**Hand-over after the visit to the limb-fitting clinic**

The clinic wants a powered right arm and hand for people amputated above the elbow who carry, cook and work with both hands. It is worn without a glove and driven by the stump's own muscle signals. They will take 10 a year.

**What it must fit**
- The stump ends 175 mm above the elbow's bending axis and leans 5° forward. Just above its rounded end it is an oval of 104 by 90 mm, and it widens slowly upward.
- The wearer's harness has 25 mm webbing.
- The clinic's chargers take 22.2 V packs. The wearer changes the pack with one hand.

**What it must do**
- Elbow to fingertip, straight: 465 mm, within 15 mm, to match the other arm.
- Elbow and forearm no more than 90 mm wide or deep, for sleeves.
- No more than 3.6 kg with battery.
- Lift and move 6.8 kg in the hand. Carry 157 N while still. Pinch with 67 N.
- Elbow bend 120°. Upper arm turn 80° inward and 35° outward. Wrist turn 80° each way, flex 50° each way, and tilt 15° to the thumb side and 40° to the other. All at 100°/s or more.
- Every finger closes separately, and the thumb can oppose them.
- With the power gone, the arm stays where it is, but a helper can open a closed finger with no more than 20 N at its tip.
- The other hand can reach a stop control.
- Daily use indoors and in dry weather. Sweat in the socket must not reach the electrics.

**Who makes it**
A small precision-machining shop. Its finest gear hob is module 0.3, and it makes no hard moulds for outer shells.

## Design

**What the loads ask of each joint**

I put the load 50 mm beyond the wrist's flexion axis and 30 mm in front of the palm frame, so its lever about that axis is √(50² + 30²) = 58 mm. With 25 mm between the two wrist pivots and 265 mm from there to the elbow, the worst levers are 83 mm at the tilting axis and 348 mm at the elbow.

| Joint | 6.8 kg moving | 157 N still |
|---|---|---|
| Elbow, upper-arm rotation | 67 N × 0.348 m = 23 N m | 55 N m |
| Wrist tilt | 5.6 N m | 13 N m |
| Wrist flexion | 3.9 N m | 9.1 N m |
| Wrist rotation, hand flexed and tilted | 4.2 N m | 10 N m |

The arm's own weight adds an estimated 3 N m at the elbow and 0.4 N m at the wrist.

**1. One drive design for elbow and upper arm**

A screw actuator on a 30 mm lever would need 58 / 0.03 = 1.9 kN at its best angle. At the ends of a 135° swing the lever shrinks to 38%, and the force grows to 5 kN. I use a coaxial drive, whose torque is the same at every angle.

- A frameless 38 mm motor gives 0.14 N m rated. Through 320:1, with two thirds passed on, that is 30 N m; the reducer's peak is 60 N m.
- 120°/s needs 120 / 6 × 320 = 6,400 rpm.
- A crossed-roller bearing of 45 × 56 × 5 mm carries force and tilt together, in 5 mm of length.
- A two-way roller backstop holds the load. A power-off brake would also hold, but it draws current whenever the joint moves.
- The shaft is hollow, so at the upper arm the wires run through the axis.

Across the elbow, plate, drive and lid take 80.5 mm. Along the upper arm, the same drive ends about 154 mm above the elbow axis, below the stump.

**2. The elbow hangs on one solid neck**

The forearm folds forward against the upper arm, so the structure between them lies behind the elbow axis. The elbow housing has an arm of 15 × 12 mm, milled in one with the bearing seat. At 60 N m its nominal bending stress is 6 × 60,000 / (12 × 15²) = 133 MPa, and the rotator's 60 N m twists it with about 126 MPa in shear. Wires pass in a groove behind the neck, not through it. Two M5 screws clamp the joint, and dowel sleeves 18.5 mm apart take the couple: 60 / 0.0185 = 3.2 kN each.

**3. Three like wrist modules in series**

Push-rods from the forearm would have to cross the wrist's 180° of rotation. So tilt and flexion have their drives beyond the rotator, joined by a gimbal.

- Each 22 mm motor gives 18 mN m × 480 × 2/3 = 5.76 N m, counted as 5.7 N m rated. The reducer allows 8 N m at peak and holds 15 N m at rest.
- 120°/s needs 9,600 rpm. The windings give 11,700 rpm at 24 V, so that 110°/s are left when the pack is down to 18 V; windings for 9,600 rpm would leave 90°/s.
- Tilt and flexion are carried on both sides: on the reducer's output bearing and on a 12 × 18 × 4 mm ball bearing. The rotator runs in the elbow's type of crossed-roller bearing.

**4. Fingers: motor inside, worm at the knuckle**

Tendons from the forearm would change length with three wrist axes, and would need a lock. A worm should hold by itself: its lead angle is 5.1°, against a friction angle of 6.3° at a coefficient of 0.1 on 25° flanks.

Length decides the rest. The motor bay starts 6.5 mm from the knuckle axis, and the middle joint begins at 46 − 5.5 = 40.5 mm. A gearmotor 35 mm long would end at 41.5 mm. I therefore buy a bare 18 mm motor and have the shop cut a three-stage planetary head, 5.2 mm long, at module 0.3. The ratio is 4.125³ × 22 = 1,544:1.

| | Long fingers | Little finger, spreads, thumb |
|---|---|---|
| Base torque, peak | 0.78 N m | 0.59 N m |
| Speed | 225°/s | 97°/s |
| Clutch slips at | 1.0 N m | 0.8 N m |

Links curl the two outer finger joints. The index has its own spread drive; ring and little finger share one. The thumb has four driven joints.

**5. Where I give up pinch force**

67 N at the thumb tip is 67 × 0.0925 = 6.2 N m at its base. On a wheel of 4.4 mm pitch radius that is 1.4 kN on a module 0.4 tooth, or about 1,800 MPa by Lewis. No wheel in a thumb of this size bears that. I keep separate, self-locking fingers and accept a weak pinch.

The wheels are aluminium bronze CuAl10. The peak gives 142 / (5.8 × 0.5 × 0.379) = 129 MPa at the tooth in a long finger, and 134 / (5.2 × 0.4 × 0.379) = 170 MPa in the smaller digits. A tolerance ring between wheel and hub slips at 1.0 and 0.8 N m, which by the same sum is 165 and 231 MPa, and lets a helper open the hand. Whether the teeth bear that again and again has to be worked out for the bronze's temper, and tried on run-in wheels.

**6. Socket, battery and wires**

- A closed nylon cup lies under the foam liner, with the electrode lead potted in a grommet. Cup and liner pull out together for washing.
- The six-cell pack, 39 × 57 × 70 mm, lies inside the forearm frame. Its hatch slides 8 mm against a thumb catch.
- The stop switch is on the side toward the body, where the left hand reaches it.
- Two fused rails leave the power board. Four wires run up past the end of the elbow's drive, behind the neck and through the rotator's tube. Four run down through an arc slot in the wrist rotator, with a plug pair behind it so that the wrist comes off.
- A flat circuit crosses each finger's knuckle in a rolling loop.

**Making, at 10 a year**

- Structure: 7075-T6, milled or turned from stock; the knuckles are stainless 303.
- Shells, covers and socket: sintered PA12, which needs no moulds. Walls are 1.8 mm on the forearm and 1.4 mm on the hand.
- Small gears: 31CrMoV9, nitrided; suns, planets and pinions are hobbed, ring gears broached.
- Worms: stainless 420. Wheels are hobbed without a throat, so each is run in with its own worm, then washed and greased.
- Shims, retainers and links: laser-cut stainless.
- Tips and pads: NBR.
- Bought: motors, large and wrist reducers, backstops, bearings, seals, tolerance rings, battery, electrodes, screws and pins.

**Assembly**

1. Build both large drives from the output bearing backward. Pick shims so that each clamped ring stands 0.02 mm proud.
2. Bolt upper bracket, upper shell and elbow to the rotator; add socket, cup and liner.
3. Fit elbow plate, forearm frame and power board. The shell goes on from the outer side, the cover from the body side.
4. Join the wrist modules through turntable and gimbal.
5. Stack each digit's gearhead on its spindle, slide it in and lock it with a set screw.
6. Mount digits and their boards on the palm frame, bolt it to the wrist with four M3 screws, then add the limb controller.
7. Lay each run of wires before the piece that covers it. At the end close the covers, plug in the pack and set the zeros.

For service, the finger covers peel off their silicone, and the forearm cover comes off once its screws are out, the wires' tie is cut and the stop switch is unplugged.

**Check against the brief**

| Target | Verdict |
|---|---|
| 465 ± 15 mm | Met: 467 mm |
| 90 mm wide or deep | Met as drawn: 80.5 mm at the elbow, 75 mm at the forearm. To be checked with the larger elbow reducer, which has 9.5 mm to grow in |
| 3.6 kg | Estimate 3.0 to 3.3 kg; to be weighed with the larger reducers and the hook |
| 6.8 kg moving | Elbow and rotator met, 26 of 30 N m. Wrist tilt with the hand flexed needs about 6 N m: above its 5.7 rated, below its 8 peak, so only briefly. Missed for smooth objects: a 32 mm bar slips at an estimated 1.5 kg. A removable carrying hook on the palm frame, built for the 157 N, must take handles and slung smooth loads past the fingers, within (0.9 × 5.7 − 0.4) / 67 = 0.07 m of the tilt axis; the tenth kept back covers the guessed reducer loss. The hook's form and its fixing, clear of the thumb and the curled fingers, have to be worked out |
| 157 N still | Elbow 58 of 60 N m, wrist 13.5 of 15: little margin. The finger clutches total 3 × 1.0 + 0.8 = 3.8 N m, so a handle must hang within 24 mm of the knuckles. Missed with the usual 1.5 times in hand: that takes larger reducers, which hold 87 and 20 N m. They add weight and girth, and load the neck more; their housings and the neck have to be worked out, and the arm then tested |
| 67 N pinch | Missed: the thumb drives 0.59 / 0.0925 = 6.4 N and holds 8.6 N. A nearly straight long finger against it gives less: it drives 0.78 / 0.151 = 5.2 N and holds 6.6 N. Will the clinic take that, or digits ∛(1,800 / 170) = 2.2 times as thick, with a release by hand in place of the clutches? Two fingertips that yield at 20 N each could never hold 67 N |
| Ranges | Met: elbow 135°; upper arm 90° and 40°; wrist 90°, 60°, and 17° and 45° |
| 100°/s | Wrist to be tested: 110°/s at 18 V, with a tenth in hand for losses under load. Missed at elbow and upper arm as the pack runs down: 120°/s at the motors' rated 24 V, about 111°/s on 22.2 V, but 90°/s at 18 V. With the same tenth in hand, these motors need windings 110 / 90 = 1.22 times as fast, which draw as much more current. Elbow and upper arm then take 2 × 3.9 × 1.22 = 9.5 A, so their 8 A fuse, its plug and wires and the 8 A bridges must grow too: the boards, and the thicker wires' way past the elbow, have to be worked out |
| Separate fingers, opposing thumb | Met |
| Holds without power | Met at elbow, upper arm and wrist by the backstops: 157 N puts 58 / 320 = 0.18 N m on a large one, which holds 1 N m, and 13.5 N m on a wrist module, which holds 15 N m. Digits to be tested: the worms have only 1.2° in hand, at an assumed friction of 0.1 |
| Finger opened with 20 N | To be tested for a full fist: there the linked joints leave a lever of about 52 mm, so the long fingers' clutches may slip at 20 × 0.052 = 1.04 N m at most. They slip at 1.0 N m, or 1.0 / 0.052 = 19 N, where 1.5 N m would take 29 N; the motors' peak lies below that, and grip is the weaker for it. A nearly straight long finger takes 1.0 / 0.151 = 6.6 N. The little finger, with a lever of about 41 mm in a full fist, opens at 0.8 / 0.041 = 19.5 N: to be tested |
| One-handed battery change | To be tested: the hatch catch and the pack's plug must both yield to one hand |
| Stop in reach | Met by layout |
| Stump, webbing, 22.2 V pack | Met: the foam seat's floor lies 174.5 mm above the elbow axis, the seat is 104 × 90 mm just above its rounded end and leans 5°, the strap slots are 26 mm wide, and the pack has six cells |
| Muscle signals | Eight electrode pairs in the liner; to be tested on the wearer |
| Sweat | Closed cup; to be tested |
| Daily use, indoors and dry | Not shown: fatigue at the neck's root radii and wear of worms, wheels and links have to be worked out, then proved in a life test |

Other weak spots: the little finger needs 90 / 97 = 0.9 s to close at its base. The throatless wheels are wearing parts. The small motor boards depend on thermal adhesive to their housings for cooling.

The model that follows doesn't have the hook, the larger reducers or the faster windings at elbow and upper arm yet. Hook, reducers, the test of the clutches and the life test hold up its release, as a load could fall or a hand stay caught; the windings and the clinic's answer are needed before motors are ordered.

design.py (build123d, millimetres) builds the pieces and their assembly, and ends with product, the parts list, where each made piece names the folder of its shop programs. Its other words: bodies: what moves as one, the first standing still; joins: how the copies of a body hold; joints: a tree, each at 0 in the pose drawn; stops: copies that meet at the end of a range; loops: pins that close a linkage; couples: gears, screws, belts and cables; order: each copy with the way it comes from, and how far; show: about six seconds of the product at work; stands: false if it is held, hung or bolted down; mounted: what a wall, door or bench holds; limbs: a latch, tab or flap that bends as part of its piece; yearly: how many are made in a year; spec: the ratings, loads, sizes and flows of such a product; drives: what moves each axis; tools: tool points with their payload; harnesses: wires and cables with their ends, holds and runs, cut to length. Part 1 of 5:

FILE: design.py
"""Modular bionic arm, right, for an amputation above the elbow: 24 joints and 15 motors."""

import math
from contextlib import contextmanager
from typing import NamedTuple

from build123d import *


# ---- Skeleton and pose
ELBOW_HEIGHT = 39
FOREARM_LEAN, ELBOW_TWIST = 24, 21
FOREARM_LENGTH = 265  # elbow axis to deviation axis
GIMBAL_SPAN = 25  # deviation axis to flexion axis
UPPER_OFFSET = -8  # the upper arm's axis beside the forearm's
ELBOW_POSE, ELBOW_TRAVEL = 107, 135  # the drive could go on to 145, but the forearm then lies in the scoop of the upper shell
DEVIATION_POSE, DEVIATION_ULNAR = -17, 45
ROTATOR_TRAVEL, WRIST_TURN, FLEXION_TRAVEL = (-40, 90), 90, 60
OVERRUN = 1  # the hard stops lie so many degrees beyond the controller's ranges

# ---- Fits
PRESS, BEARING_FIT, GLUE_GAP, RUNNING_PLAY = 0.02, 0.01, 0.03, 0.04  # on the diameter
INSERT_D, INSERT_L = 3, 3  # heat-set insert M2
SLEEVE_SEAT, SLEEVE_GRIP = 3.5, 3  # depth of a dowel sleeve's blind seat, and of the sleeve in it

# ---- Large drive (elbow, upper-arm rotator), z inward
BIG_RATIO = 320
HUB_Z, PILOT_L = 3, 2  # the output face, and the driven piece's pilot in the hub
OUTPUT_CIRCLE, OUTPUT_ANGLES = 40, (40, 90, 140, 220, 270, 320)
DOWEL_D, DOWEL_GRIP, DOWEL_DEPTH, DOWEL_ANGLES = 4, 4.5, 6.2, (160, 200)  # its length in the hub, and the depth of its seat in the driven piece
DOWEL_SEAT = DOWEL_D + GLUE_GAP  # reamed in the driven piece, which slides onto the dowels in retaining compound
HUB_D, HUB_PILOT, HUB_CIRCLE = 48, 33, 26
ROLLER_BORE, ROLLER_D, ROLLER_W, ROLLER_Z = 45, 56, 5, 9  # crossed-roller bearing 45 x 56 x 5
ROLLER_SHAFT, ROLLER_SEAT = ROLLER_BORE + BEARING_FIT, ROLLER_D - BEARING_FIT
SHIM_T, SHIM_NIP = 0.2, 0.02  # each clamped ring lies on a shim, picked in steps of 0.01 so that the ring stands this much proud
OUTER_SHIM, INNER_SHIM, SHIM_ROOM = (52, 55.7), (45.3, 48), SHIM_T - SHIM_NIP
SEAL_D, SEAL_W, SEAL_Z, SEAL_LEDGE = 53, 3, 4, 51
HOUSING_NOSE, HOUSING_END = 60, 25
RING_MOUTH, ELBOW_MOUTH = 1.5, HUB_Z + 0.5  # where the two housings begin
REDUCER_Z = ROLLER_Z + ROLLER_W
FLANGE_D, FLANGE_T, FLANGE_CIRCLE = 66, 3, 61
BELL_Z = HOUSING_END + FLANGE_T
BELL_D, BELL_END, BELL_CIRCLE = 47, 53, 42.5
BACKSTOP_D, BACKSTOP_W, BACKSTOP_Z, BACKSTOP_END = 30, 6, BELL_Z + 1.2, 37.6
CAM_D, CAM_W, DRIVER_HUB, DOG_W, DOG_PLAY, DOG_ANGLES = 18, 3.5, 15, 4, 0.5, (0, 120, 240)
STATOR_D, STATOR_BORE, STATOR_Z, STATOR_L = 38, 24, 36, 16
CAP_T, SPACER_L = 3, 6
SHAFT_D, SHAFT_BORE, SHAFT_SEAT, SHAFT_Z, SHAFT_END, INPUT_Z = 10, 7, 12, 33, 60.4, 20.5
TAIL_BEARING_Z = 52.2
TUBE_D, TUBE_BORE, TUBE_END = 6, 5, 66.4
BIG_BOARD_Z, BIG_BOARD_W, BIG_BOARD_L = BELL_END + CAP_T + SPACER_L, 30, 44
DRIVER_Y, GAP_PAD, GAP_PAD_T, GAP_PAD_SQUEEZE = -12.5, 7, 1, 0.3  # the board's bridge chip, and the soft pad under it
HEAT_POST_D, HEAT_POST_Z = (18, 33), BIG_BOARD_Z - GAP_PAD_T + GAP_PAD_SQUEEZE  # it stands on the bell's cap, and carries the pad
CAP_HUB_D, CAP_HUB_Z = 24, BELL_END + 5
BELL_ANGLES = (60, 120, 240, 300)
NOTCH_R, NOTCH_W = 28.5, 8  # the wires pass the flanges here

# ---- Upper arm, z from the elbow axis toward the shoulder, x to the front
ROTATOR_Z = 86
RING_D, RING_Z, RING_W, RING_WEB = 104, 110, 9, 4.5
UPPER_PROFILE = [(25, 22), (37.5, 62), (51.5, 109.5)]  # radius, z
UPPER_WALL, SCOOP_WALL = 2, 1.3
SCOOP_GAP, HOOD_FOOT = 37.6, 38.4  # from the folded forearm's axis; where the hood over the elbow's arm starts
SCOOP_SECTION = [(-70, 4, 0), (-52, 2.2, 0), (-38, 1.2, 3.6), (-27, 0.6, 7.2), (-18, 0.3, 4.2), (-9, 0.1, 1), (0, 0, 0), (20, 0.3, 0), (60, 3, 0)]  # y, rise, swell
SCOOP_ROWS = [(-10, 1), (20, 1), (45, 0.5), (70, 0.1), (100, 0), (130, 0)]  # along the folded forearm: z, share of the swell
SOCKET_ROWS = [(119, 51.5, 51.5), (143, 58, 53.5)]  # z, half length, half width
SOCKET_CIRCLE, SOCKET_SPIGOT, SOCKET_BORE, SOCKET_FLANGE = 84, 99, 76, 4
SOCKET_WALL, LINER_T, LINER_DEPTH, LINER_ROUND = 2.5, 4, 110, 20
STUMP_Z, STUMP_LEAN, STUMP_HALF, STUMP_TAPER = 170, 5, (55.5, 48.5), 0.018  # the liner's foot, its lean to the front and its oval
CUP_T, CUP_RIM, CUP_PLAY, CUP_LEDGE, SOCKET_THROAT = 4, 12, 0.25, 5, 94  # the rigid end cup under the liner, and its ledge
WING_TOP = 150  # the wings lie before and behind the shoulder and take the rotator's torque
SOCKET_BRIM = [(70, 108), (36, 108, 14), (22, WING_TOP, 14), (-24, WING_TOP, 16), (-40, 122, 14), (-70, 122)]  # from the armpit outward
STRAP_SLOTS_Z = (122, 133)  # for the 25 webbing of the wearer's harness
ELECTRODE_Z, ELECTRODE_T, ELECTRODE_LEAD, LEAD_HOLE = (26, 40), 1.5, (0, 40), 5
ROTATOR_PIN_D, ROTATOR_PIN_R, ROTATOR_PIN_ANGLE = 5, 31, 225  # stop pin
ELBOW_LUG_W, ELBOW_LUG_R, ELBOW_LUG_HALF, ELBOW_GROOVE = 3, 32.4, 4, 3  # stop lug: width, radius, half angle, depth of its groove
STOP_PLAY = 0.6  # a groove is so much wider than its pin or lug
BRACKET_D, BRACKET_FLAT, BRACKET_T, BLADE_T = 54, 20.5, 8, 8
ARM_T = 12
ARM_NECK, ARM_ROOTS, ARM_END = (-20.5, -5.5), (6, 4), 75  # back and front of the solid arm, and their radii into the band
ARM_OUTLINE = [(ARM_NECK[0], 20), (ARM_NECK[0], ARM_END, 2), (ARM_NECK[1], ARM_END, 2), (ARM_NECK[1], 20)]
ARM_PLAY, HOOD_WALL = 0.4, 1.2  # the upper shell closes round the arm
GROOVE_W, GROOVE_DEPTH, GROOVE_SPAN = 5, 4.6, (8, 36)  # the wires pass under the drum's rim in a round groove behind the neck
GROOVE_X = GROOVE_W / 2 - ARM_NECK[0] + 0.1
ARM_BOLTS, ARM_SLEEVE_D = [(sum(ARM_NECK) / 2, z) for z in (51.5, 70)], 6.5  # each in a dowel sleeve
SHELL_SCREWS_X, BLADE_CLIP = (-9, 9), (1, 68)

# ---- Elbow and forearm, z from the elbow axis toward the wrist, y along the elbow axis
PLATE_D, PLATE_Y = 60, -42.5
PLATE_T, PLATE_ROOT, PLATE_STEP = 8.5, 2.5, HOUSING_NOSE / 2 + 0.8  # its thickness; radius and place of the step that leads to its tongue
OUTPUT_Y = PLATE_Y + PLATE_T
DRIVE_Y = OUTPUT_Y - HUB_Z
PLATE_FLAT, PLATE_BEVEL = 52, 1.5
TAB_W, TAB_END, TONGUE_W, TONGUE_END, TONGUE_Y = 20, 40, 24, 64, -20
TONGUE_BOLTS = [(x, z) for x in (-6, 6) for z in (47, 58)]
TONGUE_SLEEVES, TONGUE_SLEEVE_D, TONGUE_SEAT = TONGUE_BOLTS[::3], 6, TONGUE_Y - 8
CLIP_ANGLES, CLIP_W, CLIP_R = (56, 124, 236, 304), 7, 27.5
BAND_D, BAND_Y, BAND_PLAY = 70, (-24, -12), 0.4
WINDOW_BACK, WINDOW_FRONT = 16, 31  # where the window over the band ends; in front the folded arm needs more
DRUM_R, DRUM_HALF, DRUM_FACE = 37.5, 38, 3.6
DRUM_PROFILE = [(27, -62), (34, -DRUM_HALF), (36.3, BAND_Y[0]), (DRUM_R, 0), (36.9, 17), (30.5, DRUM_HALF), (16, 62)]  # radius, y
DRUM_BLEND, DRUM_RIM = 24, 2  # radii into the forearm and round the faces
SEAM_Y, SEAM_X, SEAM_LIP = 17, -20, 2.5  # the cover parts from the shell on the side toward the body
SEAM_SCREWS, SEAM_SEAT = [(x, z) for x in (-28.8, 28.8) for z in (60, 130)], SEAM_Y + 1.8
LID_D, LID_LEDGE, LID_CIRCLE, LID_ANGLES = 54, (2.5, 1.2), 46, (-69, 69)  # over the elbow's board
TIE_BRIDGE = ((-7.7, -5.7), 29.5, (29, 35.8))
SHELL_R, SHELL_END, SHELL_WALL = (36, 37.5), 185, 1.8
RAIL_IN, RAIL_OUT, RAIL_HALF, FRAME_Z = 20, 25, 10, 41
FRAME_BOLTS = [(x, y) for x in (-24, 24) for y in (-5.5, 5.5)]
BATTERY, BATTERY_Z = (39, 57, 70), 69  # six 18650 cells
BATTERY_PLUG, BATTERY_PLUG_Y = (10.5, 60.5), 6.8  # the socket in the pack's nose, over the plug of the power board
HATCH_HALF, HATCH_Z, HATCH_SLIDE = 22.5, (56, 166), 8
LEDGE_X, LEDGE_Y, HOOK_T, HOOK_L, HOOKS_Z = 20.3, 24.8, 1.4, 7, (64, 92, 120, 148)
CATCH_HALF, CATCH_T, CATCH_BARB = 7, 2.4, 0.8
STOP_ANGLE, STOP_Y, STOP_Z = -15, 32, 47  # the stop switch
POWER_BOARD, POWER_Y, POWER_Z, POWER_HOLES = (38, 23), -5, 53, (-15.5, 15.5)
POST_SCREWS, FRAME_CLIP = [(-22.5, 46), (22.5, 46)], (18, 148.5)

# ---- Wrist module, z from the output face inward
WRIST_RATIO = 480
BARREL_D, BARREL_BORE, BARREL_Z, BARREL_END = 24, 22, 0.5, 29.5
WRIST_LIP, WRIST_LIP_Z, WRIST_OUTPUT, WRIST_CIRCLE, WRIST_PILOT = 18, 1.5, 16, 11, 4
WRIST_STATOR_Z, WRIST_STATOR_BORE, WRIST_CAP_Z = 16, 12, 26
JOURNAL_D, JOURNAL_Z, IDLER_D, IDLER_W, STUB_D, STUB_END = 12, 31, 18, 4, 8, 37.5  # bearing 6701
IDLER_SEAT = IDLER_D - BEARING_FIT
LEAD_ANGLE, LEAD_Z, LEAD_SLOT = 40, 23.5, 3.6  # open to the barrel's mouth, so that the stator slides in with its leads
CAP_PIN_Z, CAP_PIN_L, CAP_PIN_ANGLES = 27.7, 3, (80, 200, 320)  # the cap is bonded and pinned, so that the thin barrel is not stretched
WRIST_DOWEL_D, WRIST_DOWEL_CIRCLE, WRIST_DOWEL_DEPTH = 2, 12, 3.2  # four dowels pass the torque
WRIST_DOWEL_SEAT = WRIST_DOWEL_D + BEARING_FIT  # reamed in the driven piece, which slides onto them
TORQUE_LUG_D, TORQUE_CIRCLE = 3.2, 18.2  # four lugs of the reducer lie in notches of the barrel's lip

# ---- Wrist, z along the forearm from the elbow axis
WRIST_RING_D, WRIST_RING_Z, WRIST_RING_END = 70, 179, 196
TABLE_Z, TABLE_TOP, TABLE_POCKET = 183.5, 193, 18
FRAME_SEAT_Z = WRIST_RING_Z + 2.2  # the heads stay under the turntable
RETAINER_T, RETAINER_CIRCLE = 1.5, 61
WIRE_R, WIRE_SLOT = 16.3, 6
TABLE_PIN_ANGLE = 22  # a stop pin runs in the slot on each side of the wires
FOOT, FOOT_BOLTS = (40, 22, 4), [(x, y) for x in (-16, 16) for y in (-7, 7)]
COLUMN_HALF, COLUMN_SCREWS_Z, COLUMN_CLIP = 5, (206, 232), (2.6, -45)
WRIST_ROWS = [(196.6, -34, 34, 34, 2), (215, -31.5, 33.5, 31.5, 2.1), (233, -30.5, 33, 28, 2.4), (252, -32.5, 32, 24.5, 2.8), (273, -31.5, 30, 23, 3)]  # z, left, right, half depth, fullness
WRIST_RIM = [(-40, 273), (-30.5, 271), (-22, 261, 4), (-10.5, 259.5, 1), (-8, 266), (9.3, 266), (11.5, 252, 4), (20, 246, 4), (40, 245.5)]
WRIST_SCALLOP = [(-17, 275), (-12, 267.5, 6), (-5, 265.4, 8), (1, 265, 4), (5, 262.5, 4), (15, 262.5, 4), (20, 268), (20, 275)]  # the heel of the hand swings through here
WRIST_WALL, TONGUE_R, TONGUE_FACE = 1.8, 9.5, 22
WRIST_SEAM_SCREWS = [(27.5, 242), (29, 203.5)]
BOSS_D, WASHER_D, WASHER_T = 27, 15, 1.2
DEVIATION_FACE, FLEXION_FACE, CHEEK_T, CHEEK_R = 15.5, -14, 3, 10
BRIDGE_Z = (8, 13)  # the gimbal's middle, above the deviation axis
BRIDGE_SCREW_Z, BOSS_SCREWS_X, CONE_SCREWS_Y = 10.8, (-11.5, 11.5), (-5.5, 5.5)
CONE_D, CONE_L = (21, 14), 11
FLEXION_LUG_T, FLEXION_LUG_HALF, FLEXION_LUG_Z = 2, 4, (10.4, 13)  # it meets the ears of the gimbal's cheek

# ---- Worm joint of the digits: axle along x, worm and motor along z
TEETH, PRESSURE, BACKLASH = 22, 25, 0.045  # backlash in modules, of worm and wheel each, before running in
AXLE_W, AXLE_LIP = 1.8, 0.5  # the rings in which the wheel's journals run
CLUTCH_W, CLUTCH_T, CLUTCH_WAVE, CLUTCH_WAVES, CLUTCH_SQUEEZE = 7, 0.15, 0.3, 10, 0.04  # the tolerance ring between hub and wheel
CLUTCH_GROOVE = CLUTCH_W + 0.1
KEY = 3  # the square axle through hub and fork, key steel DIN 6880, h9
KEY_SEAT = KEY + GLUE_GAP  # it slides in by hand, in retaining compound
SPINDLE_D, SPINDLE_FLAT = 2, 0.8
MOTOR_WALL = 0.8
LOCK_FLAT = (3, 2.1, 0.4)  # across the gearhead, for the set screw that locks it against turning and thrust: behind its face, width, depth
FRICTION = 0.1  # bronze on hardened steel in grease, at stall
BUSH_BORE, BUSH_D, BUSH_L = 2.04, 3, 2
THRUST_BORE = 1.54  # the round tip of the spindle runs in it
COLLAR_D, COLLAR_T, END_PLAY = 3.8, 0.5, 0.05
AXLE_MAGNET, JOINT_MAGNET = (4.3, 9, 0.6), (6, 1)
BAY_Y, SMALL_BOARD = -1, (9.6, 15, 0.8)
UNDER_BOARD, UNDER_BOARD_SPAN = 1.2, (-7.25, 3.7)  # room for the parts on its underside, along the board from its middle
WRIST_BOARD = (28, 13, 1)

# ---- Gearhead of the digits: planetary stages in one ring gear, between worm and motor
STAGES, SPUR_MODULE, SPUR_TEETH, RING_TEETH = 3, 0.3, 8, 25  # suns and planets have the same teeth
SPUR_SHIFT, SPUR_BACKLASH = 0.28, 0.05  # in modules, of each wheel
SPUR_D, SPLINE_D, RING_BORE, RING_ROOT = 3.15, 2.3, 7.2, 8.35
ORBIT, STAGE_RATIO = SPUR_MODULE * (RING_TEETH - SPUR_TEETH) / 2, 1 + RING_TEETH / SPUR_TEETH
PLANET_W, PLANET_PIN, PLANET_ANGLES = 0.9, 1, (0, 120, 240)
PLANET_BORE = PLANET_PIN + RUNNING_PLAY
CARRIER_D, CARRIER_T, SPINDLE_FLANGE, HEAD_FLOOR = 6.6, 0.4, 0.7, 0.6
STAGE_L = CARRIER_T + PLANET_W + 2 * END_PLAY
MOTOR_SHAFT, MOTOR_FLAT, MOTOR_AMPS = 1, 0.4, 0.33  # both motors take this in their windings at the rated torque


class Gear:
    """A gearhead, its worm and wheel, and the wheel's bearings and slip clutch."""

    def __init__(self, prefix, module, worm_d, worm_half, motor_d, motor_z, wheel_half, axle_bore, seat, wheel_bore, slip):
        self.prefix, self.module, self.worm_d, self.worm_half, self.wheel_half = prefix, module, worm_d, worm_half, wheel_half
        self.axle_bore, self.journal, self.seat = axle_bore, axle_bore - RUNNING_PLAY, seat
        self.wheel_bore, self.hub_d, self.groove_d, self.slip = wheel_bore, wheel_bore - RUNNING_PLAY, wheel_bore - 2 * CLUTCH_WAVE, slip
        self.worm_y, self.worm_tip, self.worm_root = (module * TEETH + worm_d) / 2, worm_d + 2 * module, worm_d - 2.5 * module
        self.lead, self.helix = math.pi * module, math.degrees(math.atan(module / worm_d))
        self.wheel_d, self.wheel_lead = min(module * (TEETH + 2), seat - 0.1), math.pi * TEETH * worm_d
        self.shoulder, self.backlash = wheel_half + 0.3, BACKLASH * module
        self.wheel_end, self.hub_end = self.shoulder + AXLE_W - AXLE_LIP - END_PLAY, self.shoulder + AXLE_W + 0.1
        self.chamber, self.nose, self.motor_d, self.motor_z = self.worm_tip + 0.4, seat / 2 + 1.2, motor_d, motor_z
        self.carrier_z = motor_z + HEAD_FLOOR + 2 * END_PLAY + SPINDLE_FLANGE
        self.ring_z = motor_z + HEAD_FLOOR, self.carrier_z + STAGES * STAGE_L - CARRIER_T
        self.board_z, self.screw_z = self.nose + 0.8 + SMALL_BOARD[1] / 2, motor_z + LOCK_FLAT[0]

    @property
    def gain(self):
        """Torque at the wheel over torque at the worm, with the friction of mesh, thrust collar and both pairs of journals."""
        lead, flank = math.radians(self.helix), math.radians(PRESSURE)
        drag, apart, r = math.tan(lead + math.atan(FRICTION / math.cos(flank))), math.tan(flank), self.module * TEETH / 2
        at_worm = drag * self.worm_d / 2 + FRICTION * ((COLLAR_D + SPINDLE_D) / 4 + math.hypot(drag, apart) * SPINDLE_D / 2)
        return (r - FRICTION * math.hypot(1, apart) * self.journal / 2) / at_worm

    def piece(self, name):
        return (self.prefix + name).capitalize()


FINE = Gear("", 0.4, 4.8, 3.6, 10, 5.2, 2.6, 7.7, 10, 6, slip=0.8)  # N m
COARSE = Gear("finger ", 0.5, 5.6, 4.4, 12, 6.5, 2.9, 9.7, 12, 8, slip=1.0)  # so that a helper can open a full fist
WORM_Y, NOSE_R, SPREAD_BOARD_Z = FINE.worm_y, FINE.nose, FINE.board_z - 1  # of thumb and spread


class Motor(NamedTuple):
    """A brushless motor with Hall sensors from the catalogue, on a gearhead that is made here."""
    name: str
    model: str
    length: float
    bay: float  # the length of the bore for gearhead and motor
    half: float  # half the width of its housing's nose
    gear: Gear
    rpm: int  # of the motor, as its board allows
    rated: float  # mN m at the gearhead
    peak: float
    amps: float  # from the supply, at the rated torque
    grams: float

    @property
    def d(self):
        return self.gear.motor_d

    @property
    def sleeve(self):
        return self.d / 2 + MOTOR_WALL

    @property
    def mouth(self):
        return self.gear.motor_z + self.bay

    @property
    def tail(self):
        return self.gear.ring_z[1] + self.length

    @property
    def belly(self):
        return self.gear.worm_y + self.sleeve

    def at_joint(self, torque):
        """N m behind the worm, rounded down."""
        return math.floor(torque * self.gear.gain / 10) / 100


MOTOR_LONG = Motor("Finger motor", "Faulhaber 1218 B, 12 V winding, 1.1 mN m rated", 18, 25, 5.8, COARSE, 58000, 60, 120, 0.32, 8.3)
MOTOR_10 = Motor("Flat motor", "maxon EC 9.2 flat, 4.5 V winding, 0.81 mN m rated", 12.5, 20, 5.8, FINE, 25000, 35, 100, 0.12, 3)
MOTOR_NARROW = MOTOR_10._replace(bay=16, half=4.8)  # in the little finger and at the spreads, where its tail stands out of the bore


# ---- Fingers, z along the finger, y toward the palm side
class Finger(NamedTuple):
    name: str
    motor: Motor
    first: float
    second: float
    third: float
    half: float  # half the width of the first cover
    tongue: float  # half the width of the joint tongues
    crank: float  # radius of the link pins in the knuckle
    tip_crank: float  # radius of the link pin in the end segment
    sleeve_y: float  # from here the first segment is wider, round its motor


LONG = Finger("Finger", MOTOR_LONG, 46, 24, 18, 8.5, 4, 4.2, 3.8, 4.8)
SHORT = Finger("Little", MOTOR_NARROW, 32, 20, 14, 7, 3, 4.2, 3.8, 3.8)
JOINT_R, JOINT_Y, JOINT_PLAY = 5.5, -1, 0.15
FORK_ROOT, TONGUE_HEEL, KNUCKLE_BACK, FLEX_HALF = JOINT_R + 0.3, 3.2, -4, 2.6  # the stops of a straight finger, beside the flexible circuit's way
MIDDLE_CRANK, TONGUE_CRANK = 3.9, 3.2
KNUCKLE_PIN, MIDDLE_PIN, TONGUE_PIN, TIP_PIN = -35, 40, -22, 62  # degrees from the finger's axis
PIN_D, PIVOT_D = 1.5, 2
PIN_SEAT, PIVOT_SEAT = 1.49, 1.99  # undersize reamers, so that every pin is tight
TIP_SCREW, TIP_SCREW_DEPTH = (-1.2, 4.4), 2.8
LINK_T, LINK_W, LINK_EYE, LINK_HOLE, LINK_GAP, LINK_SLOT = 0.8, 2, 3.2, 1.54, 1.2, 1.6
KNUCKLE_R, KNUCKLE_CHEEK, KNUCKLE_WALL = 7.8, 2.2, (-17, -15.2)
SPREAD_ARM, TAIL_R, TAIL_T = 24, 4.5, 2.6
PAD_T, COLLAR_END, BACK_Y = 1, 7.4, -4.5
LITTLE_PAD_Z, LITTLE_PAD_L = 10.5, 10  # the little finger's first pad ends before its curled tip
ROLL_L, ROLL_H = 4.5, 0.8
EDGING_T, EDGING_Z = 2, (-17, -12.5)

# ---- Hand, z from the flexion axis, x toward the little finger, y toward the palm
KNUCKLE_Y = -2
FINGERS = {"index": (LONG, -32, 78.5, -4.5, 14), "middle": (LONG, -5, 89.5, 7.5, 14), "ring": (LONG, 20.5, 77, 11.5, 17),
           "little": (SHORT, 42.5, 63, 20.5, 22)}  # size, x, z, direction, curl
INDEX_SPREAD, RING_SPREAD, SPREAD_TRAVEL = 13, 4, 20
THUMB_BASE, SWING_X, SWING_Y, SWING_Z = (-43, 15), -28, 15, 31
THUMB_LENGTHS, THUMB_ANGLES, THUMB_MOTORS = (36, 31, 25.5), (-25, 24, 9), (MOTOR_10,) * 3
THUMB_SKEWS, BRACKET_DIP = (8, 0), 38  # the first segment lies askew between its joints; the base's motor dips into the palm
THUMB_SCREWS, THUMB_SCREW_X, THUMB_SCREW_L = [(2.7, 19), (1.6, 15)], (7.8, -6.9), (4, 3)
SWING_TRAVEL, BASE_TRAVEL = 120, 60
SWING_LUG_HALF, SWING_LUG_Z, SWING_POST, SWING_STOP = 3.5, (-2.6, -0.1), 4.5, ((-35, -32.7), (17, 21))
FORK_GAPS = (8.9, 7.4)  # from a thumb segment's fork to its root; the first root stops the closed thumb on the bracket's nose
THUMB_CHEEK, END_CHEEK, THUMB_THROAT, THUMB_KNUCKLE, PINK_D = (6, 7.5), 6, 11.8, 9, 13
THUMB_COLLAR, THUMB_COLLAR_Y, THUMB_COLLAR_HALF = (7.2, 9.5), (-6.6, 8.4), 8.1
FIRST_COVER_ROWS = [(-9.5, 9.9, -6, 11, 1.5, 1.5), (-1, 10.3, -6.9, 12.6, 2.5, 3.5), (7, 10.3, -7.4, 13.8, 3.5, 7), (18, 9.7, -7.6, 14.2, 4.4, 8.5),
                    (31.5, 8.7, -7.3, 13.7, 3.5, 7)]  # z, half width, inner and outer side, their corner radii
FIRST_COVER_SIDE = [(-9, 7.5), (-3.4, -4.5, 12), (1, -8.6, 6), (7, -8.6, 4), (10.2, -4, 8), (12.8, 3), (16, 4), (16, 31.4), (12.6, 31.4), (10.5, 28.5, 2),
                    (2, 27, 10), (-9, 26.5)]
SECOND_COVER_ROWS = [(-6, 8.6, -6.8, 12.6, 1.5, 2), (4, 8.6, -7.3, 13.6, 3.5, 5.5), (17, 8.7, -7.9, 13.7, 4, 7.5),
                     (34, 8.7, -7.3, 13.6, 1.5, 6)]
SECOND_COVER_SIDE = [(-9, 7.5), (-5.4, 2.5), (-3.6, -5, 4), (3.4, -5, 4), (8.6, 0, 6), (14, 1.6), (14, 23), (7, 25.5, 4), (5, 33.5, 2), (-5.6, 33.5, 2),
                     (-6.9, 29.5, 4), (-9, 21)]  # its back ends short of the knuckle, so that the thumb can straighten
HAND_ROWS = [(-10, -35, 37.5, -14, 15), (12, -37.5, 46.5, -16, 18.5), (34, -39.5, 49.5, -17, 19), (55, -41.8, 48.5, -17, 17.5),
             (77, -42.5, 46, -15, 15)]  # z, left, right, back, palm
HAND_WALL, HAND_SEAM = 1.4, 2
HAND_OUTLINE = [(-45, 2), (-25, -5.5, 1), (-17, 4, 3), (2, 6, 20), (18, 4.5, 10), (26, 0, 8), (34, -7, 3), (55, -11), (55, 48.5), (38.5, 48.5, 10),
                (29.5, 51, 2), (26, 59, 3), (15.5, 60, 10), (5, 63.5, 3),
                (1, 73, 4), (-9, 74.5, 10), (-17, 73, 3), (-21, 64, 3), (-28, 62, 6), (-39, 63.5, 3), (-45, 54)]
COVER_SCREWS = [(-16.5, 44), (4, 43.5), (25.5, 43), (-31.5, 29), (-31, 5), (11, 13.1)]
COVER_SCREW_Y = (-14.5,) * 4 + (-12.5, -13.5)
BUTTON_AT, BUTTON_D, BUTTON_FACE, BUTTON_TRAVEL = (-20.5, 19), 13, -15.5, 0.3
PALM_T, NECK_TOP, TAB_TOP, TAB_T = 4, 15, 24, 5
PALM_BOLTS = [(x, 19.5) for x in (-9.8, -2.6, 4.6, 11.8)]
PALM_OUTLINE = [(-32, -2.6), (-24.5, -2.6), (-18.5, 5, 3), (-18.5, 15, 3), (22, 15, 3), (27, 11.5, 3), (37, 11.5, 2), (37.5, 33, 2), (28, 41),
                (28.5, 47, 2), (6, 54, 3), (3, 62), (-14, 62), (-19, 58.5, 3), (-24, 58), (-38, 50, 3), (-34, 3, 2)]
PALM_EDGE = [(-50, -20), (60, -20), (60, 32), (28, 49.5, 30), (0, 61.5, 30), (-24, 60.5, 25), (-50, 53)]
PALM_SCREWS, PALM_REST = [(-33, 41.6), (-0.5, 40), (24, 37.5)], (-2.5, 57)
MAIN_OUTLINE = [(-27, 8.8, 1), (-19.4, 8.8, 1), (-19.4, 15.4, 1), (20, 15.4), (24, 15), (39.5, 15, 1), (39.5, 37, 2), (22, 53.5, 2), (-2, 57, 2),
                (-36, 57, 2), (-36, 35, 2), (-27, 35, 1)]
MAIN_T, MAIN_Y, MAIN_HOLES = 1.2, -5, [(-22, 32), (21, 32.5)]
PALM_PLUG, PALM_WINDOW = (7.3, 28), ((-1.4, 16), (24.6, 31.4))
FLEX_SOCKETS = {"index": 9, "middle": 16.5, "ring": 8, "little": 10}  # their mouths, behind the spread axes
THUMB_BOARDS = {"thumb swing": (22.3, 22, 1), "thumb base": (32.2, 21.3, -1)}  # x, z and the way to their wire pads
SPREAD_BOLTS, SWING_BOLTS = [(-0.8, 10), (-0.8, 18)], [(8.4, 2), (8.4, 20)]
SPREAD_RIB, SPREAD_SLOT, SPREAD_GROOVE = 6.4, 5.6, (3.6, 0.4)  # a spread motor is wider than its housing, and dips into the palm frame


def polar(r, angle):
    """The point at r, turned by angle from the second axis toward the first."""
    return r * math.sin(math.radians(angle)), r * math.cos(math.radians(angle))


def circle_of(d, angles):
    return [polar(d / 2, a) for a in angles]


OUTPUT_BOLTS = circle_of(OUTPUT_CIRCLE, OUTPUT_ANGLES)
DOWELS = circle_of(OUTPUT_CIRCLE, DOWEL_ANGLES)
HUB_BOLTS = circle_of(HUB_CIRCLE, range(0, 360, 45))
FLANGE_BOLTS = circle_of(FLANGE_CIRCLE, [22.5 + 45 * k for k in range(8)])
BELL_BOLTS = [(v, u) for u, v in circle_of(BELL_CIRCLE, BELL_ANGLES)]
SOCKET_BOLTS = circle_of(SOCKET_CIRCLE, range(0, 360, 60))
LID_SCREWS = circle_of(LID_CIRCLE, LID_ANGLES)
WRIST_BOLTS = circle_of(WRIST_CIRCLE, range(45, 360, 90))
RETAINER_BOLTS = circle_of(RETAINER_CIRCLE, range(45, 360, 90))
WRIST_DOWELS = circle_of(WRIST_DOWEL_CIRCLE, range(0, 360, 90))
TORQUE_LUGS = circle_of(TORQUE_CIRCLE, range(45, 360, 90))
TABLE_PINS = circle_of(2 * WIRE_R, (-TABLE_PIN_ANGLE, TABLE_PIN_ANGLE))
ROTATOR_PIN = polar(ROTATOR_PIN_R, ROTATOR_PIN_ANGLE)
THUMB_FORKS = [polar(length, skew) for length, skew in zip(THUMB_LENGTHS, THUMB_SKEWS)]
STUMP = Pos(0, 0, STUMP_Z) * Rot(0, STUMP_LEAN, 0)
SPREAD_AXES = {name: (x - polar(SPREAD_ARM, a)[0], z - polar(SPREAD_ARM, a)[1]) for name, (_, x, z, a, _) in FINGERS.items()}

# ======================================================================== Features
CUT, KEEP = Mode.SUBTRACT, Mode.INTERSECT
X, Y, Z = Vector(1, 0, 0), Vector(0, 1, 0), Vector(0, 0, 1)
PITCH = {1.6: 0.35, 2: 0.4, 2.5: 0.45, 3: 0.5, 4: 0.7, 5: 0.8}
CLEAR = {1.6: 1.8, 2: 2.2, 2.5: 2.7, 3: 3.4, 4: 4.5, 5: 5.5}
WIDE_M2 = 2.4  # ISO 273 medium, where sintered holes lie far apart


def across(axis, at):
    """The plane across an axis; its two directions are y, z for X; x, z for Y; x, y for Z."""
    return {"X": Plane.YZ.offset(at), "Y": Plane.XZ.offset(-at), "Z": Plane.XY.offset(at)}[axis]


def outline(corners):
    """A face through corners (u, v) or (u, v, radius)."""
    spots, edges = [], []
    for before, here, after in zip(corners[-1:] + corners[:-1], corners, corners[1:] + corners[:1]):
        p = Vector(*here[:2])
        a, b = (Vector(*before[:2]) - p).normalized(), (Vector(*after[:2]) - p).normalized()
        if len(here) == 2:
            spots.append((p, None, p))
            continue
        r, half = here[2], math.acos(a.dot(b)) / 2
        spots.append((p + a * (r / math.tan(half)), p + (a + b).normalized() * (r / math.sin(half) - r), p + b * (r / math.tan(half))))
    for (start, middle, end), following in zip(spots, spots[1:] + spots[:1]):
        if middle is not None:
            edges.append(Edge.make_three_point_arc(start, middle, end))
        if (following[0] - end).length > 1e-6:
            edges.append(Edge.make_line(end, following[0]))
    return Face(Wire(edges))


def prism(axis, shape, start, end, mode=Mode.ADD):
    """Extrudes a face, or the outline through a list of corners, along an axis."""
    face = outline(shape) if isinstance(shape, list) else shape
    extrude(across(axis, min(start, end)) * face, abs(end - start), dir=[float(axis == k) for k in "XYZ"], mode=mode)


def block(x, y, z, mode=Mode.ADD):
    with Locations((sum(x) / 2, sum(y) / 2, sum(z) / 2)):
        Box(abs(x[1] - x[0]), abs(y[1] - y[0]), abs(z[1] - z[0]), mode=mode)


def both(half):
    return -half, half


def rod(axis, d, start, end, at=((0, 0),), mode=Mode.ADD):
    for spot in at:
        prism(axis, Pos(*spot) * Face(Wire.make_circle(d / 2)), start, end, mode)


def bore(axis, d, start, end, at=((0, 0),)):
    rod(axis, d, start, end, at, CUT)


def tapped(axis, size, start, end, at=((0, 0),)):
    """Blind threads from start to end, drilled two pitches deeper."""
    bore(axis, size, start, end, at)
    bore(axis, size - PITCH[size], end, end + math.copysign(2 * PITCH[size], end - start), at)


def turned(profile, axis="Z", at=(0, 0), mode=Mode.ADD):
    """Revolves corners (diameter, place along the axis[, radius]) about an axis."""
    plane = across(axis, 0)
    origin, way = plane.from_local_coords(at), Vector([float(axis == k) for k in "XYZ"])
    half = Plane(origin, plane.x_dir, plane.x_dir.cross(way))
    revolve(half * outline([(d / 2, *rest) for d, *rest in profile]), Axis(origin, way), mode=mode)


def sunk(axis, size, face, end, at):
    """Clearance holes with the countersink of ISO 10642."""
    head = 2.24 * size
    cone = math.copysign((head - CLEAR[size]) / 2, end - face)
    for spot in at:
        turned([(0, face), (head, face), (CLEAR[size], face + cone), (CLEAR[size], end), (0, end)], axis, spot, CUT)


def bearing_seat(axis, d, start, end, lead=0.3):
    """A through bore with a lead-in at each mouth."""
    turned([(0, start), (d + 2 * lead, start), (d, start + lead), (d, end - lead), (d + 2 * lead, end), (0, end)], axis, mode=CUT)


def arc_slot(r, width, first, last):
    """A face with round ends along an arc; the angles count from the first axis toward the second."""
    with BuildSketch(mode=Mode.PRIVATE) as slot:
        with BuildLine(mode=Mode.PRIVATE):
            middle = CenterArc((0, 0), r, first, last - first)
        SlotArc(middle, width)
    return slot.sketch.face()


def stop_groove(r, pin, width, first, last):
    """The slot whose ends stop a pin OVERRUN beyond the angles first and last."""
    more = OVERRUN - math.degrees((width - pin) / 2 / r)
    return arc_slot(r, width, first - more, last + more)


def facing(origin, z, x=None):
    return Plane(origin, x_dir=x, z_dir=z).location


def oblong(u, v, r=0):
    return [(a, b, r) if r else (a, b) for a, b in ((u[0], v[0]), (u[1], v[0]), (u[1], v[1]), (u[0], v[1]))]


def keyway(axis, start, end, at=(0, 0), angle=0):
    prism(axis, Pos(*at) * Rot(0, 0, -angle) * outline(oblong(both(KEY_SEAT / 2), both(KEY_SEAT / 2))), start, end, CUT)


def flowing(profile, wall=0):
    """A solid of revolution under a smooth curve through (radius, z)."""
    spots = [(r - wall, z) for r, z in profile]
    with BuildPart() as solid:
        with BuildSketch(Plane.XZ):
            with BuildLine():
                Spline(*spots)
                Polyline(spots[-1], (0, spots[-1][1]), (0, spots[0][1]), spots[0])
            make_face()
        revolve(axis=Axis.Z)
    return solid.part.rotate(Axis.Z, 100)


def oval(left, right, half, fullness):
    """A section between an ellipse (fullness 2) and a rectangle."""
    bent = lambda v: math.copysign(abs(v) ** (2 / fullness), v)
    turns = [math.radians(97.5 + 15 * k) for k in range(24)]
    spots = [Vector((left + right) / 2 + (right - left) / 2 * bent(math.cos(t)), half * bent(math.sin(t))) for t in turns]
    return Face(Wire([Edge.make_spline(spots, periodic=True, parameters=list(range(25)))]))


# ======================================================================== Shells and covers
def scoop(wall):
    """The hollow that the folded forearm needs in the upper shell. Toward the drum it swells round the forearm."""
    sections = []
    for z, share in SCOOP_ROWS:
        spots = [(rise + share * swell - SCOOP_GAP - wall, y) for y, rise, swell in SCOOP_SECTION]
        with BuildSketch(Plane.XY.offset(z), mode=Mode.PRIVATE) as section:
            with BuildLine():
                Spline(*spots)
                Polyline(spots[-1], (40, spots[-1][1]), (40, spots[0][1]), spots[0])
            make_face()
        sections.append(section.sketch.face())
    with BuildPart() as solid:
        loft(sections)
    return Rot(0, 180 - ELBOW_TRAVEL - OVERRUN, 0) * Pos(0, -UPPER_OFFSET, 0) * solid.part


def arm_way(wall):
    """The way of the elbow's arm into the upper shell."""
    sides = BAND_Y[0] - UPPER_OFFSET - ARM_PLAY - wall, BAND_Y[1] - UPPER_OFFSET + ARM_PLAY + wall
    return oblong((ARM_NECK[0] - ARM_PLAY + wall, ARM_NECK[1] + 2 * ARM_PLAY + wall), sides, ARM_PLAY + wall)


def make_upper_shell():
    top, seat = UPPER_PROFILE[-1][1], (ROTATOR_Z - BRACKET_T, ROTATOR_Z - 0.5)
    screws = [(x, ROTATOR_Z - BRACKET_T / 2) for x in SHELL_SCREWS_X]
    near, far = (2 * r + 1 for r in (DRUM_PROFILE[2][0], DRUM_R))
    with BuildPart() as room:
        add(flowing(UPPER_PROFILE, UPPER_WALL))
        add(scoop(SCOOP_WALL), mode=CUT)
        bore("Y", far + 2 * SCOOP_WALL, -BLADE_T / 2, 60)
        block(both(14), (0, 60), (seat[0] - 0.2, ROTATOR_Z + 0.5), CUT)  # boss and centring ribs
        block(both(1), (-60, 0), seat, CUT)
        block((-60, 0), both(1), seat, CUT)
    with BuildPart() as hollow:
        add(scoop(0))
        prism("Z", arm_way(HOOD_WALL), HOOD_FOOT, 62, CUT)
    with BuildPart() as part:
        add(flowing(UPPER_PROFILE))
        add(hollow.part, mode=CUT)
        add(room.part, mode=CUT)
        prism("Z", bracket_disc(0.1), seat[0] - 0.2, top, CUT)
        turned([(0, -60), (near, -60), (near, BAND_Y[0] - UPPER_OFFSET), (far, BAND_Y[0] - UPPER_OFFSET + 2), (far, 60), (0, 60)], "Y", mode=CUT)
        prism("Z", arm_way(0), 20, 62, CUT)
        prism("Z", oblong((-25, -18), (-BLADE_T / 2 - GROOVE_DEPTH, -BLADE_T / 2 + 1), 2), 20, 40, CUT)  # the wires come in here
        bore("Y", 9, BLADE_T / 2, 60, ARM_BOLTS)  # a driver reaches the arm's screws
        bore("Y", CLEAR[3], 20, 60, screws)
        bore("Y", 6, 31, 60, screws)
    return part.part


def stump_half(z, more=0):
    """Half length and half width of the socket's seat, z above the liner's foot."""
    return [half + STUMP_TAPER * z + more for half in STUMP_HALF]


def stump_section(z, more=0):
    length, width = stump_half(z, more)
    return Pos(0, 0, z) * oval(-length, length, width, 2)


def socket_body(wall):
    seat = [STUMP * stump_section(z, SOCKET_WALL - wall) for z in (-CUP_T - CUP_LEDGE / 2, WING_TOP + 2)]
    with BuildPart() as solid:
        loft([Pos(0, 0, z) * oval(wall - length, length - wall, width - wall, 2) for z, length, width in SOCKET_ROWS] + seat[:1])
        loft(seat)
    return solid.part

def make_socket():
    foot, top = ROTATOR_Z + HOUSING_END, SOCKET_ROWS[0][0]
    with BuildPart() as trim:
        prism("X", SOCKET_BRIM + [(-70, WING_TOP + 10), (70, WING_TOP + 10)], -80, 80)
        for z in STRAP_SLOTS_Z:
            prism("X", oblong(both(13), (z, z + 3), 1.4), -80, 80)
    with BuildPart() as ledge:  # carries the end cup; the clamp ring and a driver pass through it
        add(STUMP * Pos(0, 0, -CUP_T - CUP_LEDGE) * Solid.make_cylinder(70, CUP_LEDGE))
        bore("Z", SOCKET_THROAT, top, STUMP_Z + LINER_ROUND)
    with BuildPart() as room:
        add(socket_body(SOCKET_WALL))
        add(ledge.part, mode=CUT)
    with BuildPart() as part:
        add(socket_body(0))
        add(room.part, mode=CUT)
        add(STUMP * trim.part, mode=CUT)
        turned([(SOCKET_BORE, foot), (SOCKET_SPIGOT - 1.8, foot), (SOCKET_SPIGOT - 0.6, foot + 0.6), (SOCKET_SPIGOT - 0.6, top), (101, top),
                (101, top + 2), (SOCKET_THROAT, top + 2), (SOCKET_THROAT, foot + SOCKET_FLANGE), (SOCKET_BORE, foot + SOCKET_FLANGE)])
        bore("Z", CLEAR[4], foot, foot + SOCKET_FLANGE, SOCKET_BOLTS)
    return part.part


def liner_body(wall):
    r = LINER_ROUND - wall
    with BuildPart() as solid:
        loft([stump_section(LINER_ROUND - down, out - LINER_ROUND) for out, down in circle_of(2 * r, range(15, 91, 15))])
        loft([stump_section(z, -wall) for z in (LINER_ROUND, LINER_DEPTH)])
    return solid.part


def make_socket_cup():
    """The closed floor that bears the stump's end and keeps sweat from the drive; the electrode lead is potted in its grommet."""
    with BuildPart() as part:
        loft([stump_section(z, -CUP_PLAY) for z in (-CUP_T, CUP_RIM)])
        add(liner_body(0), mode=CUT)
        bore("Z", LEAD_HOLE, -CUP_T, CUP_RIM, [ELECTRODE_LEAD])
    return part.part


def make_socket_liner():  # closed-cell foam, bonded into the end cup and pushed into the socket's taper; the two pull out for washing
    with BuildPart() as part:
        add(liner_body(0))
        add(liner_body(LINER_T), mode=CUT)
        bore("Z", LEAD_HOLE, 0, LINER_ROUND, [ELECTRODE_LEAD])
    return part.part


def forearm_body(wall):
    return Solid.make_cone(SHELL_R[0] - wall, SHELL_R[1] - wall, SHELL_END).rotate(Axis.Z, 90)


def drum_body(wall):
    """Drum and forearm as one filleted body."""
    with BuildPart() as solid:
        add(flowing(DRUM_PROFILE, wall).rotate(Axis.X, -90))
        add(forearm_body(wall))
        fillet(solid.edges().filter_by(GeomType.BSPLINE).filter_by(lambda edge: edge.center().Z > 1), DRUM_BLEND + wall)
        block(both(50), both(DRUM_HALF - wall), (-50, SHELL_END), KEEP)
        if not wall:
            fillet([edge for face in solid.faces().filter_by(Axis.Y) for edge in face.edges()], DRUM_RIM)
            chamfer(solid.edges().sort_by(Axis.Z)[-1], 0.6)
    return solid.part


def forearm_room():
    with BuildPart() as room:
        add(drum_body(SHELL_WALL))
        bore("Y", 2 * DRUM_R, -50, DRUM_FACE - DRUM_HALF)
        turned([(WRIST_RING_D + 0.3, SHELL_END), (WRIST_RING_D + 0.3, WRIST_RING_Z), (76, WRIST_RING_Z - 6), (76, SHELL_END)], mode=CUT)
        for x, z in SEAM_SCREWS:  # bosses
            prism("Y", oblong(sorted(math.copysign(u, x) for u in (RAIL_OUT + 0.5, 45)), (z - 3.4, z + 3.4), 3), SEAM_Y - 5.5, 40, CUT)
    return room.part


def cover_side(play):
    """What belongs to the forearm's cover: all beyond the seam, and the drum behind the elbow's arm."""
    with BuildPart() as side:
        block(both(50), (SEAM_Y, 50), (-50, SHELL_END))
        block((-50, SEAM_X + play), (BAND_Y[1], SEAM_Y), (-50, WINDOW_FRONT - 0.2 + play))
    return side.part


def band_window():
    """The band shows through it, and the upper arm swings in it."""
    near, far, hood = BAND_Y[0] - BAND_PLAY, BAND_Y[1] + BAND_PLAY, ARM_PLAY + HOOD_WALL
    bore("Y", BAND_D + 0.6, near, SEAM_Y)
    prism("Y", [(-50, -50), (50, -50), (50, WINDOW_BACK), (-19, WINDOW_BACK), (-19, 24), (-27, 24), (-34, WINDOW_FRONT), (-50, WINDOW_FRONT)], near, far, CUT)
    prism("Y", [(-50, 6), (-27, 6), (-27, 24), (-34, WINDOW_FRONT), (-50, WINDOW_FRONT)], far, far + hood, CUT)


def make_drum_lid():
    with BuildPart() as part:
        turned([(0, DRUM_HALF - SHELL_WALL), (LID_D - 0.6, DRUM_HALF - SHELL_WALL), (LID_D - 0.6, DRUM_HALF - 0.35), (LID_D - 3, DRUM_HALF),
                (0, DRUM_HALF)], "Y")
        sunk("Y", 2, DRUM_HALF, 30, LID_SCREWS)
    return part.part


def hatch_outline(play, slide=0):
    return oblong(both(HATCH_HALF + play), (HATCH_Z[0] - play, HATCH_Z[1] + slide + play), 5)


def shell_inside(z):
    return SHELL_R[0] + (SHELL_R[1] - SHELL_R[0]) * z / SHELL_END - SHELL_WALL


STOP_SEAT = Rot(0, 0, STOP_ANGLE) * facing((0, STOP_Y, STOP_Z), Y, X)


def make_forearm_shell():
    """Drum and forearm in one piece. It goes on sideways over the elbow plate, and its four clips lie in the plate's notches."""
    with BuildPart() as room:
        add(forearm_room())
        for x in both(9):  # the battery lies on these ribs
            block((x - 0.8, x + 0.8), (-40, -BATTERY[1] / 2 - 0.1), (BATTERY_Z + 5, BATTERY_Z + BATTERY[2] - 5), CUT)
    with BuildPart() as part:
        add(drum_body(0))
        add(room.part, mode=CUT)
        add(cover_side(0.2), mode=CUT)
        band_window()
        turned([(0, PLATE_Y), (PLATE_D + 0.4, PLATE_Y), (PLATE_D + 0.4, DRIVE_Y), (HOUSING_NOSE + 1, DRIVE_Y + 1), (HOUSING_NOSE + 1, BAND_Y[0]),
                (0, BAND_Y[0])], "Y", mode=CUT)
        for angle in CLIP_ANGLES:
            prism("Y", Rot(0, 0, angle) * outline(oblong(both(CLIP_W / 2 - 0.2), (CLIP_R + 0.2, PLATE_D / 2 + 1.6), 1.4)), PLATE_Y + 0.3, DRIVE_Y + 0.5)
            prism("Y", Rot(0, 0, angle) * outline(oblong(both(CLIP_W / 2), (PLATE_D / 2 + 1.8, PLATE_D / 2 + 3.2), 0.5)), PLATE_Y, DRIVE_Y + 1.2, CUT)
        block(both(TONGUE_W / 2 + 0.2), (-50, 0), (0, TAB_END + 0.2), CUT)
        block(both(TONGUE_W / 2 + 0.2), (-32.7, 0), (0, TONGUE_END + 0.5), CUT)
        bore("Y", INSERT_D, SEAM_Y - 4, SEAM_Y, SEAM_SCREWS)
    return part.part


def make_forearm_cover():
    """The side toward the body. It stands on the frame on two posts, holds the shell, and carries lid, hatch and stop switch."""
    seat, (x, y, z) = DRUM_HALF - SHELL_WALL, TIE_BRIDGE
    with BuildPart() as ledge:  # carries the lid, and is open where the wires leave
        rod("Y", LID_D + 2 * LID_LEDGE[0] + 4, seat - LID_LEDGE[1], 40)
        bore("Y", LID_D - 2 * LID_LEDGE[0], 0, 40)
        block(both(9), (0, 40), (0, 40), CUT)
    with BuildPart() as room:
        add(forearm_room())
        add(ledge.part, mode=CUT)
        for angle in LID_ANGLES:
            prism("Y", Rot(0, 0, -angle) * outline(oblong(both(3.2), (LID_CIRCLE / 2 - 3.2, 45), 3)), seat - 4, 40, CUT)
        prism("X", [(y, z[0]), (40, z[0]), (40, z[0] + 1.6), (y + 2, z[0] + 1.6), (y + 2, z[1] - 1.6), (40, z[1] - 1.6), (40, z[1]),
                    (y, z[1])], *x, CUT)
        add(STOP_SEAT * Pos(0, 0, -2) * Solid.make_cylinder(8.5, 10), mode=CUT)
        bore("Y", 7, RAIL_HALF, 40, POST_SCREWS)
    with BuildPart() as lip:  # it lies inside the shell's drum
        turned([(BAND_D - 2, SEAM_Y - SEAM_LIP), (BAND_D + 0.2, SEAM_Y - SEAM_LIP), (BAND_D + 0.2, SEAM_Y), (BAND_D + 1.4, SEAM_Y),
                (BAND_D + 1.4, SEAM_Y + 2), (BAND_D - 2, SEAM_Y + 2)], "Y")
        block((SEAM_X + 1, 50), both(50), (-50, 0), KEEP)
    sill, end = HATCH_Z[1] + 0.2, HATCH_Z[1] + HATCH_SLIDE
    with BuildPart() as rails:  # the hatch lies on two ledges and hooks under them; the catch springs up behind it
        for side in both(1):
            block((side * LEDGE_X, side * 30), (LEDGE_Y, 40), (HATCH_Z[0] - 2, end + 2))
            for z in HOOKS_Z:
                block((side * LEDGE_X, side * (HATCH_HALF + 0.2)), (0, 40), (z + HATCH_SLIDE - 0.4, z + HATCH_SLIDE + HOOK_L + 0.4), CUT)
        add(forearm_body(SHELL_WALL / 2), mode=KEEP)
    with BuildPart() as opening:
        prism("Y", hatch_outline(0.2, HATCH_SLIDE), 0, 50)
        add(forearm_body(SHELL_WALL + 0.15), mode=CUT)
    with BuildPart() as catch:
        top = shell_inside(sill) - 0.2
        rod("Z", 2 * (top + 0.2 + CATCH_BARB), sill, end - 1)
        block(both(CATCH_HALF), (0, 40), (sill, end), KEEP)
        rod("Z", 2 * top, sill, end - 1)
        bore("Z", 2 * (top - CATCH_T), sill, end)
        block((-LEDGE_X - 1, CATCH_HALF), (0, 40), (sill, end), KEEP)
    with BuildPart() as part:
        add(drum_body(0))
        add(room.part, mode=CUT)
        add(cover_side(0), mode=KEEP)
        band_window()
        add(lip.part)
        bore("Y", LID_D, seat, 40)
        bore("Y", INSERT_D, seat - 4, seat, LID_SCREWS)
        add(rails.part)
        add(opening.part, mode=CUT)
        add(catch.part)
        add(STOP_SEAT * Solid.make_cylinder(7.2, 10), mode=CUT)
        add(STOP_SEAT * Pos(0, 0, -3) * Solid.make_cylinder(5.2, 4), mode=CUT)
        bore("Y", CLEAR[2.5], RAIL_HALF, 40, POST_SCREWS)
        bore("Y", 5, RAIL_HALF + 3, 40, POST_SCREWS)
        bore("Y", WIDE_M2, SEAM_Y, 40, SEAM_SCREWS)
        for x, z in SEAM_SCREWS:
            prism("Y", oblong(sorted((x - math.copysign(2.2, x), 2 * x)), (z - 2.2, z + 2.2), 2.2), SEAM_SEAT, 40, CUT)
        sunk("Y", 2.5, SHELL_R[1], 30, [(0, (WRIST_RING_Z + SHELL_END) / 2 - 0.5)])
    return part.part


def make_battery_hatch():
    with BuildPart() as room:
        add(forearm_body(SHELL_WALL))
        for x in both(9):
            block((x - 0.8, x + 0.8), (BATTERY[1] / 2 + 0.1, 40), (BATTERY_Z + 5, BATTERY_Z + BATTERY[2] - 5), CUT)
        for side in both(1):
            stem, toe = LEDGE_X - 0.3, LEDGE_Y - 0.15
            hook = [(stem, 40), (stem, toe), (HATCH_HALF - 0.1, toe), (HATCH_HALF - 0.1, toe - HOOK_T), (stem - HOOK_T, toe - HOOK_T), (stem - 8, 40)]
            for z in HOOKS_Z:
                prism("Z", [(side * x, y) for x, y in hook], z, z + HOOK_L, CUT)
    with BuildPart() as part:
        add(forearm_body(0))
        add(room.part, mode=CUT)
        prism("Y", hatch_outline(0), 0, 50, KEEP)
        for z in range(HATCH_Z[1] - 16, HATCH_Z[1] - 3, 3):  # grooves for the thumb
            block(both(10), (shell_inside(z) + SHELL_WALL - 0.6, 40), (z, z + 1.2), CUT)
    return part.part


def wrist_body(wall):
    with BuildPart() as solid:
        loft([Pos(0, 0, z) * oval(left + wall, right - wall, half - wall, fullness) for z, left, right, half, fullness in WRIST_ROWS])
        for side in both(1):  # the flats that run up into the tongues
            face = TONGUE_FACE - wall
            prism("X", [(side * face, 280), (side * face, 254, 12), (side * (face + 14), 222), (side * 50, 222), (side * 50, 280)], -50, 50, CUT)
    return solid.part


def wrist_half(side):
    with BuildSketch() as rim:
        add(outline([(-40, WRIST_RING_END), (40, WRIST_RING_END)] + WRIST_RIM[::-1]))
        with Locations((0, FOREARM_LENGTH)):
            Circle(TONGUE_R)
    with BuildPart() as room:
        add(wrist_body(WRIST_WALL))
        for x, z in WRIST_SEAM_SCREWS:
            prism("Y", oblong((x - 2.8, 40), (z - 2.8, z + 2.8), 2.5), -30, 7, CUT)
        if side > 0:
            bore("Y", 9, FOOT[1] / 2, 40, [(0, z) for z in COLUMN_SCREWS_Z])
    with BuildPart() as part:
        add(wrist_body(0))
        add(room.part, mode=CUT)
        prism("Y", rim.sketch.face(), 0, side * 50, KEEP)
        prism("X", WRIST_SCALLOP, -40, -24, CUT)
    return part.part


def make_wrist_shell_back():
    with BuildPart() as part:
        add(wrist_half(-1))
        bore("Y", STUB_D + 0.2, -40, 0, [(0, FOREARM_LENGTH)])
        bore("Y", CLEAR[1.6], -40, 0, WRIST_SEAM_SCREWS)
        bore("Y", 3.4, -40, -3, WRIST_SEAM_SCREWS)
    return part.part


def make_wrist_shell_front():
    with BuildPart() as part:
        add(wrist_half(1))
        bore("Y", 1.25, 0, 6, WRIST_SEAM_SCREWS)
        bore("Y", CLEAR[3], 0, 40, [(0, z) for z in COLUMN_SCREWS_Z])
        bore("Y", 6, FOOT[1] / 2 + 3, 40, [(0, z) for z in COLUMN_SCREWS_Z])
    return part.part


def hand_body(wall):
    with BuildPart() as solid:
        loft([Pos(0, 0, z) * outline([(left + wall, palm - wall, 8 - wall), (left + wall, back + 4 + wall / 2, 2),
                                      (left + 7 + wall / 3, back + wall, 5), (right - 22, back + wall, 110),
                                      (right - wall, back + 3.5 + wall, 7 - wall), (right - wall, palm - wall, 11 - wall)])
              for z, left, right, back, palm in HAND_ROWS])
    return solid.part


def knuckle_room(name):
    """What a knuckle sweeps as its finger spreads."""
    size, _, _, direction, _ = FINGERS[name]
    swing = {"index": (INDEX_SPREAD - SPREAD_TRAVEL, INDEX_SPREAD), "middle": (0, 0)}.get(name, (-RING_SPREAD, SPREAD_TRAVEL + 1 - RING_SPREAD))
    half, back = size.motor.half + LINK_GAP + KNUCKLE_CHEEK + 0.6, SPREAD_ARM + KNUCKLE_WALL[0] - 0.6
    corner = lambda u, v, angle: tuple((Pos(*SPREAD_AXES[name]) * Rot(0, 0, -direction - angle) * Pos(u, v)).position)[:2]
    return [corner(-half, 40, swing[0]), corner(-half, back, swing[0]), corner(0, 0, 0), corner(half, back, swing[1]), corner(half, 40, swing[1])]
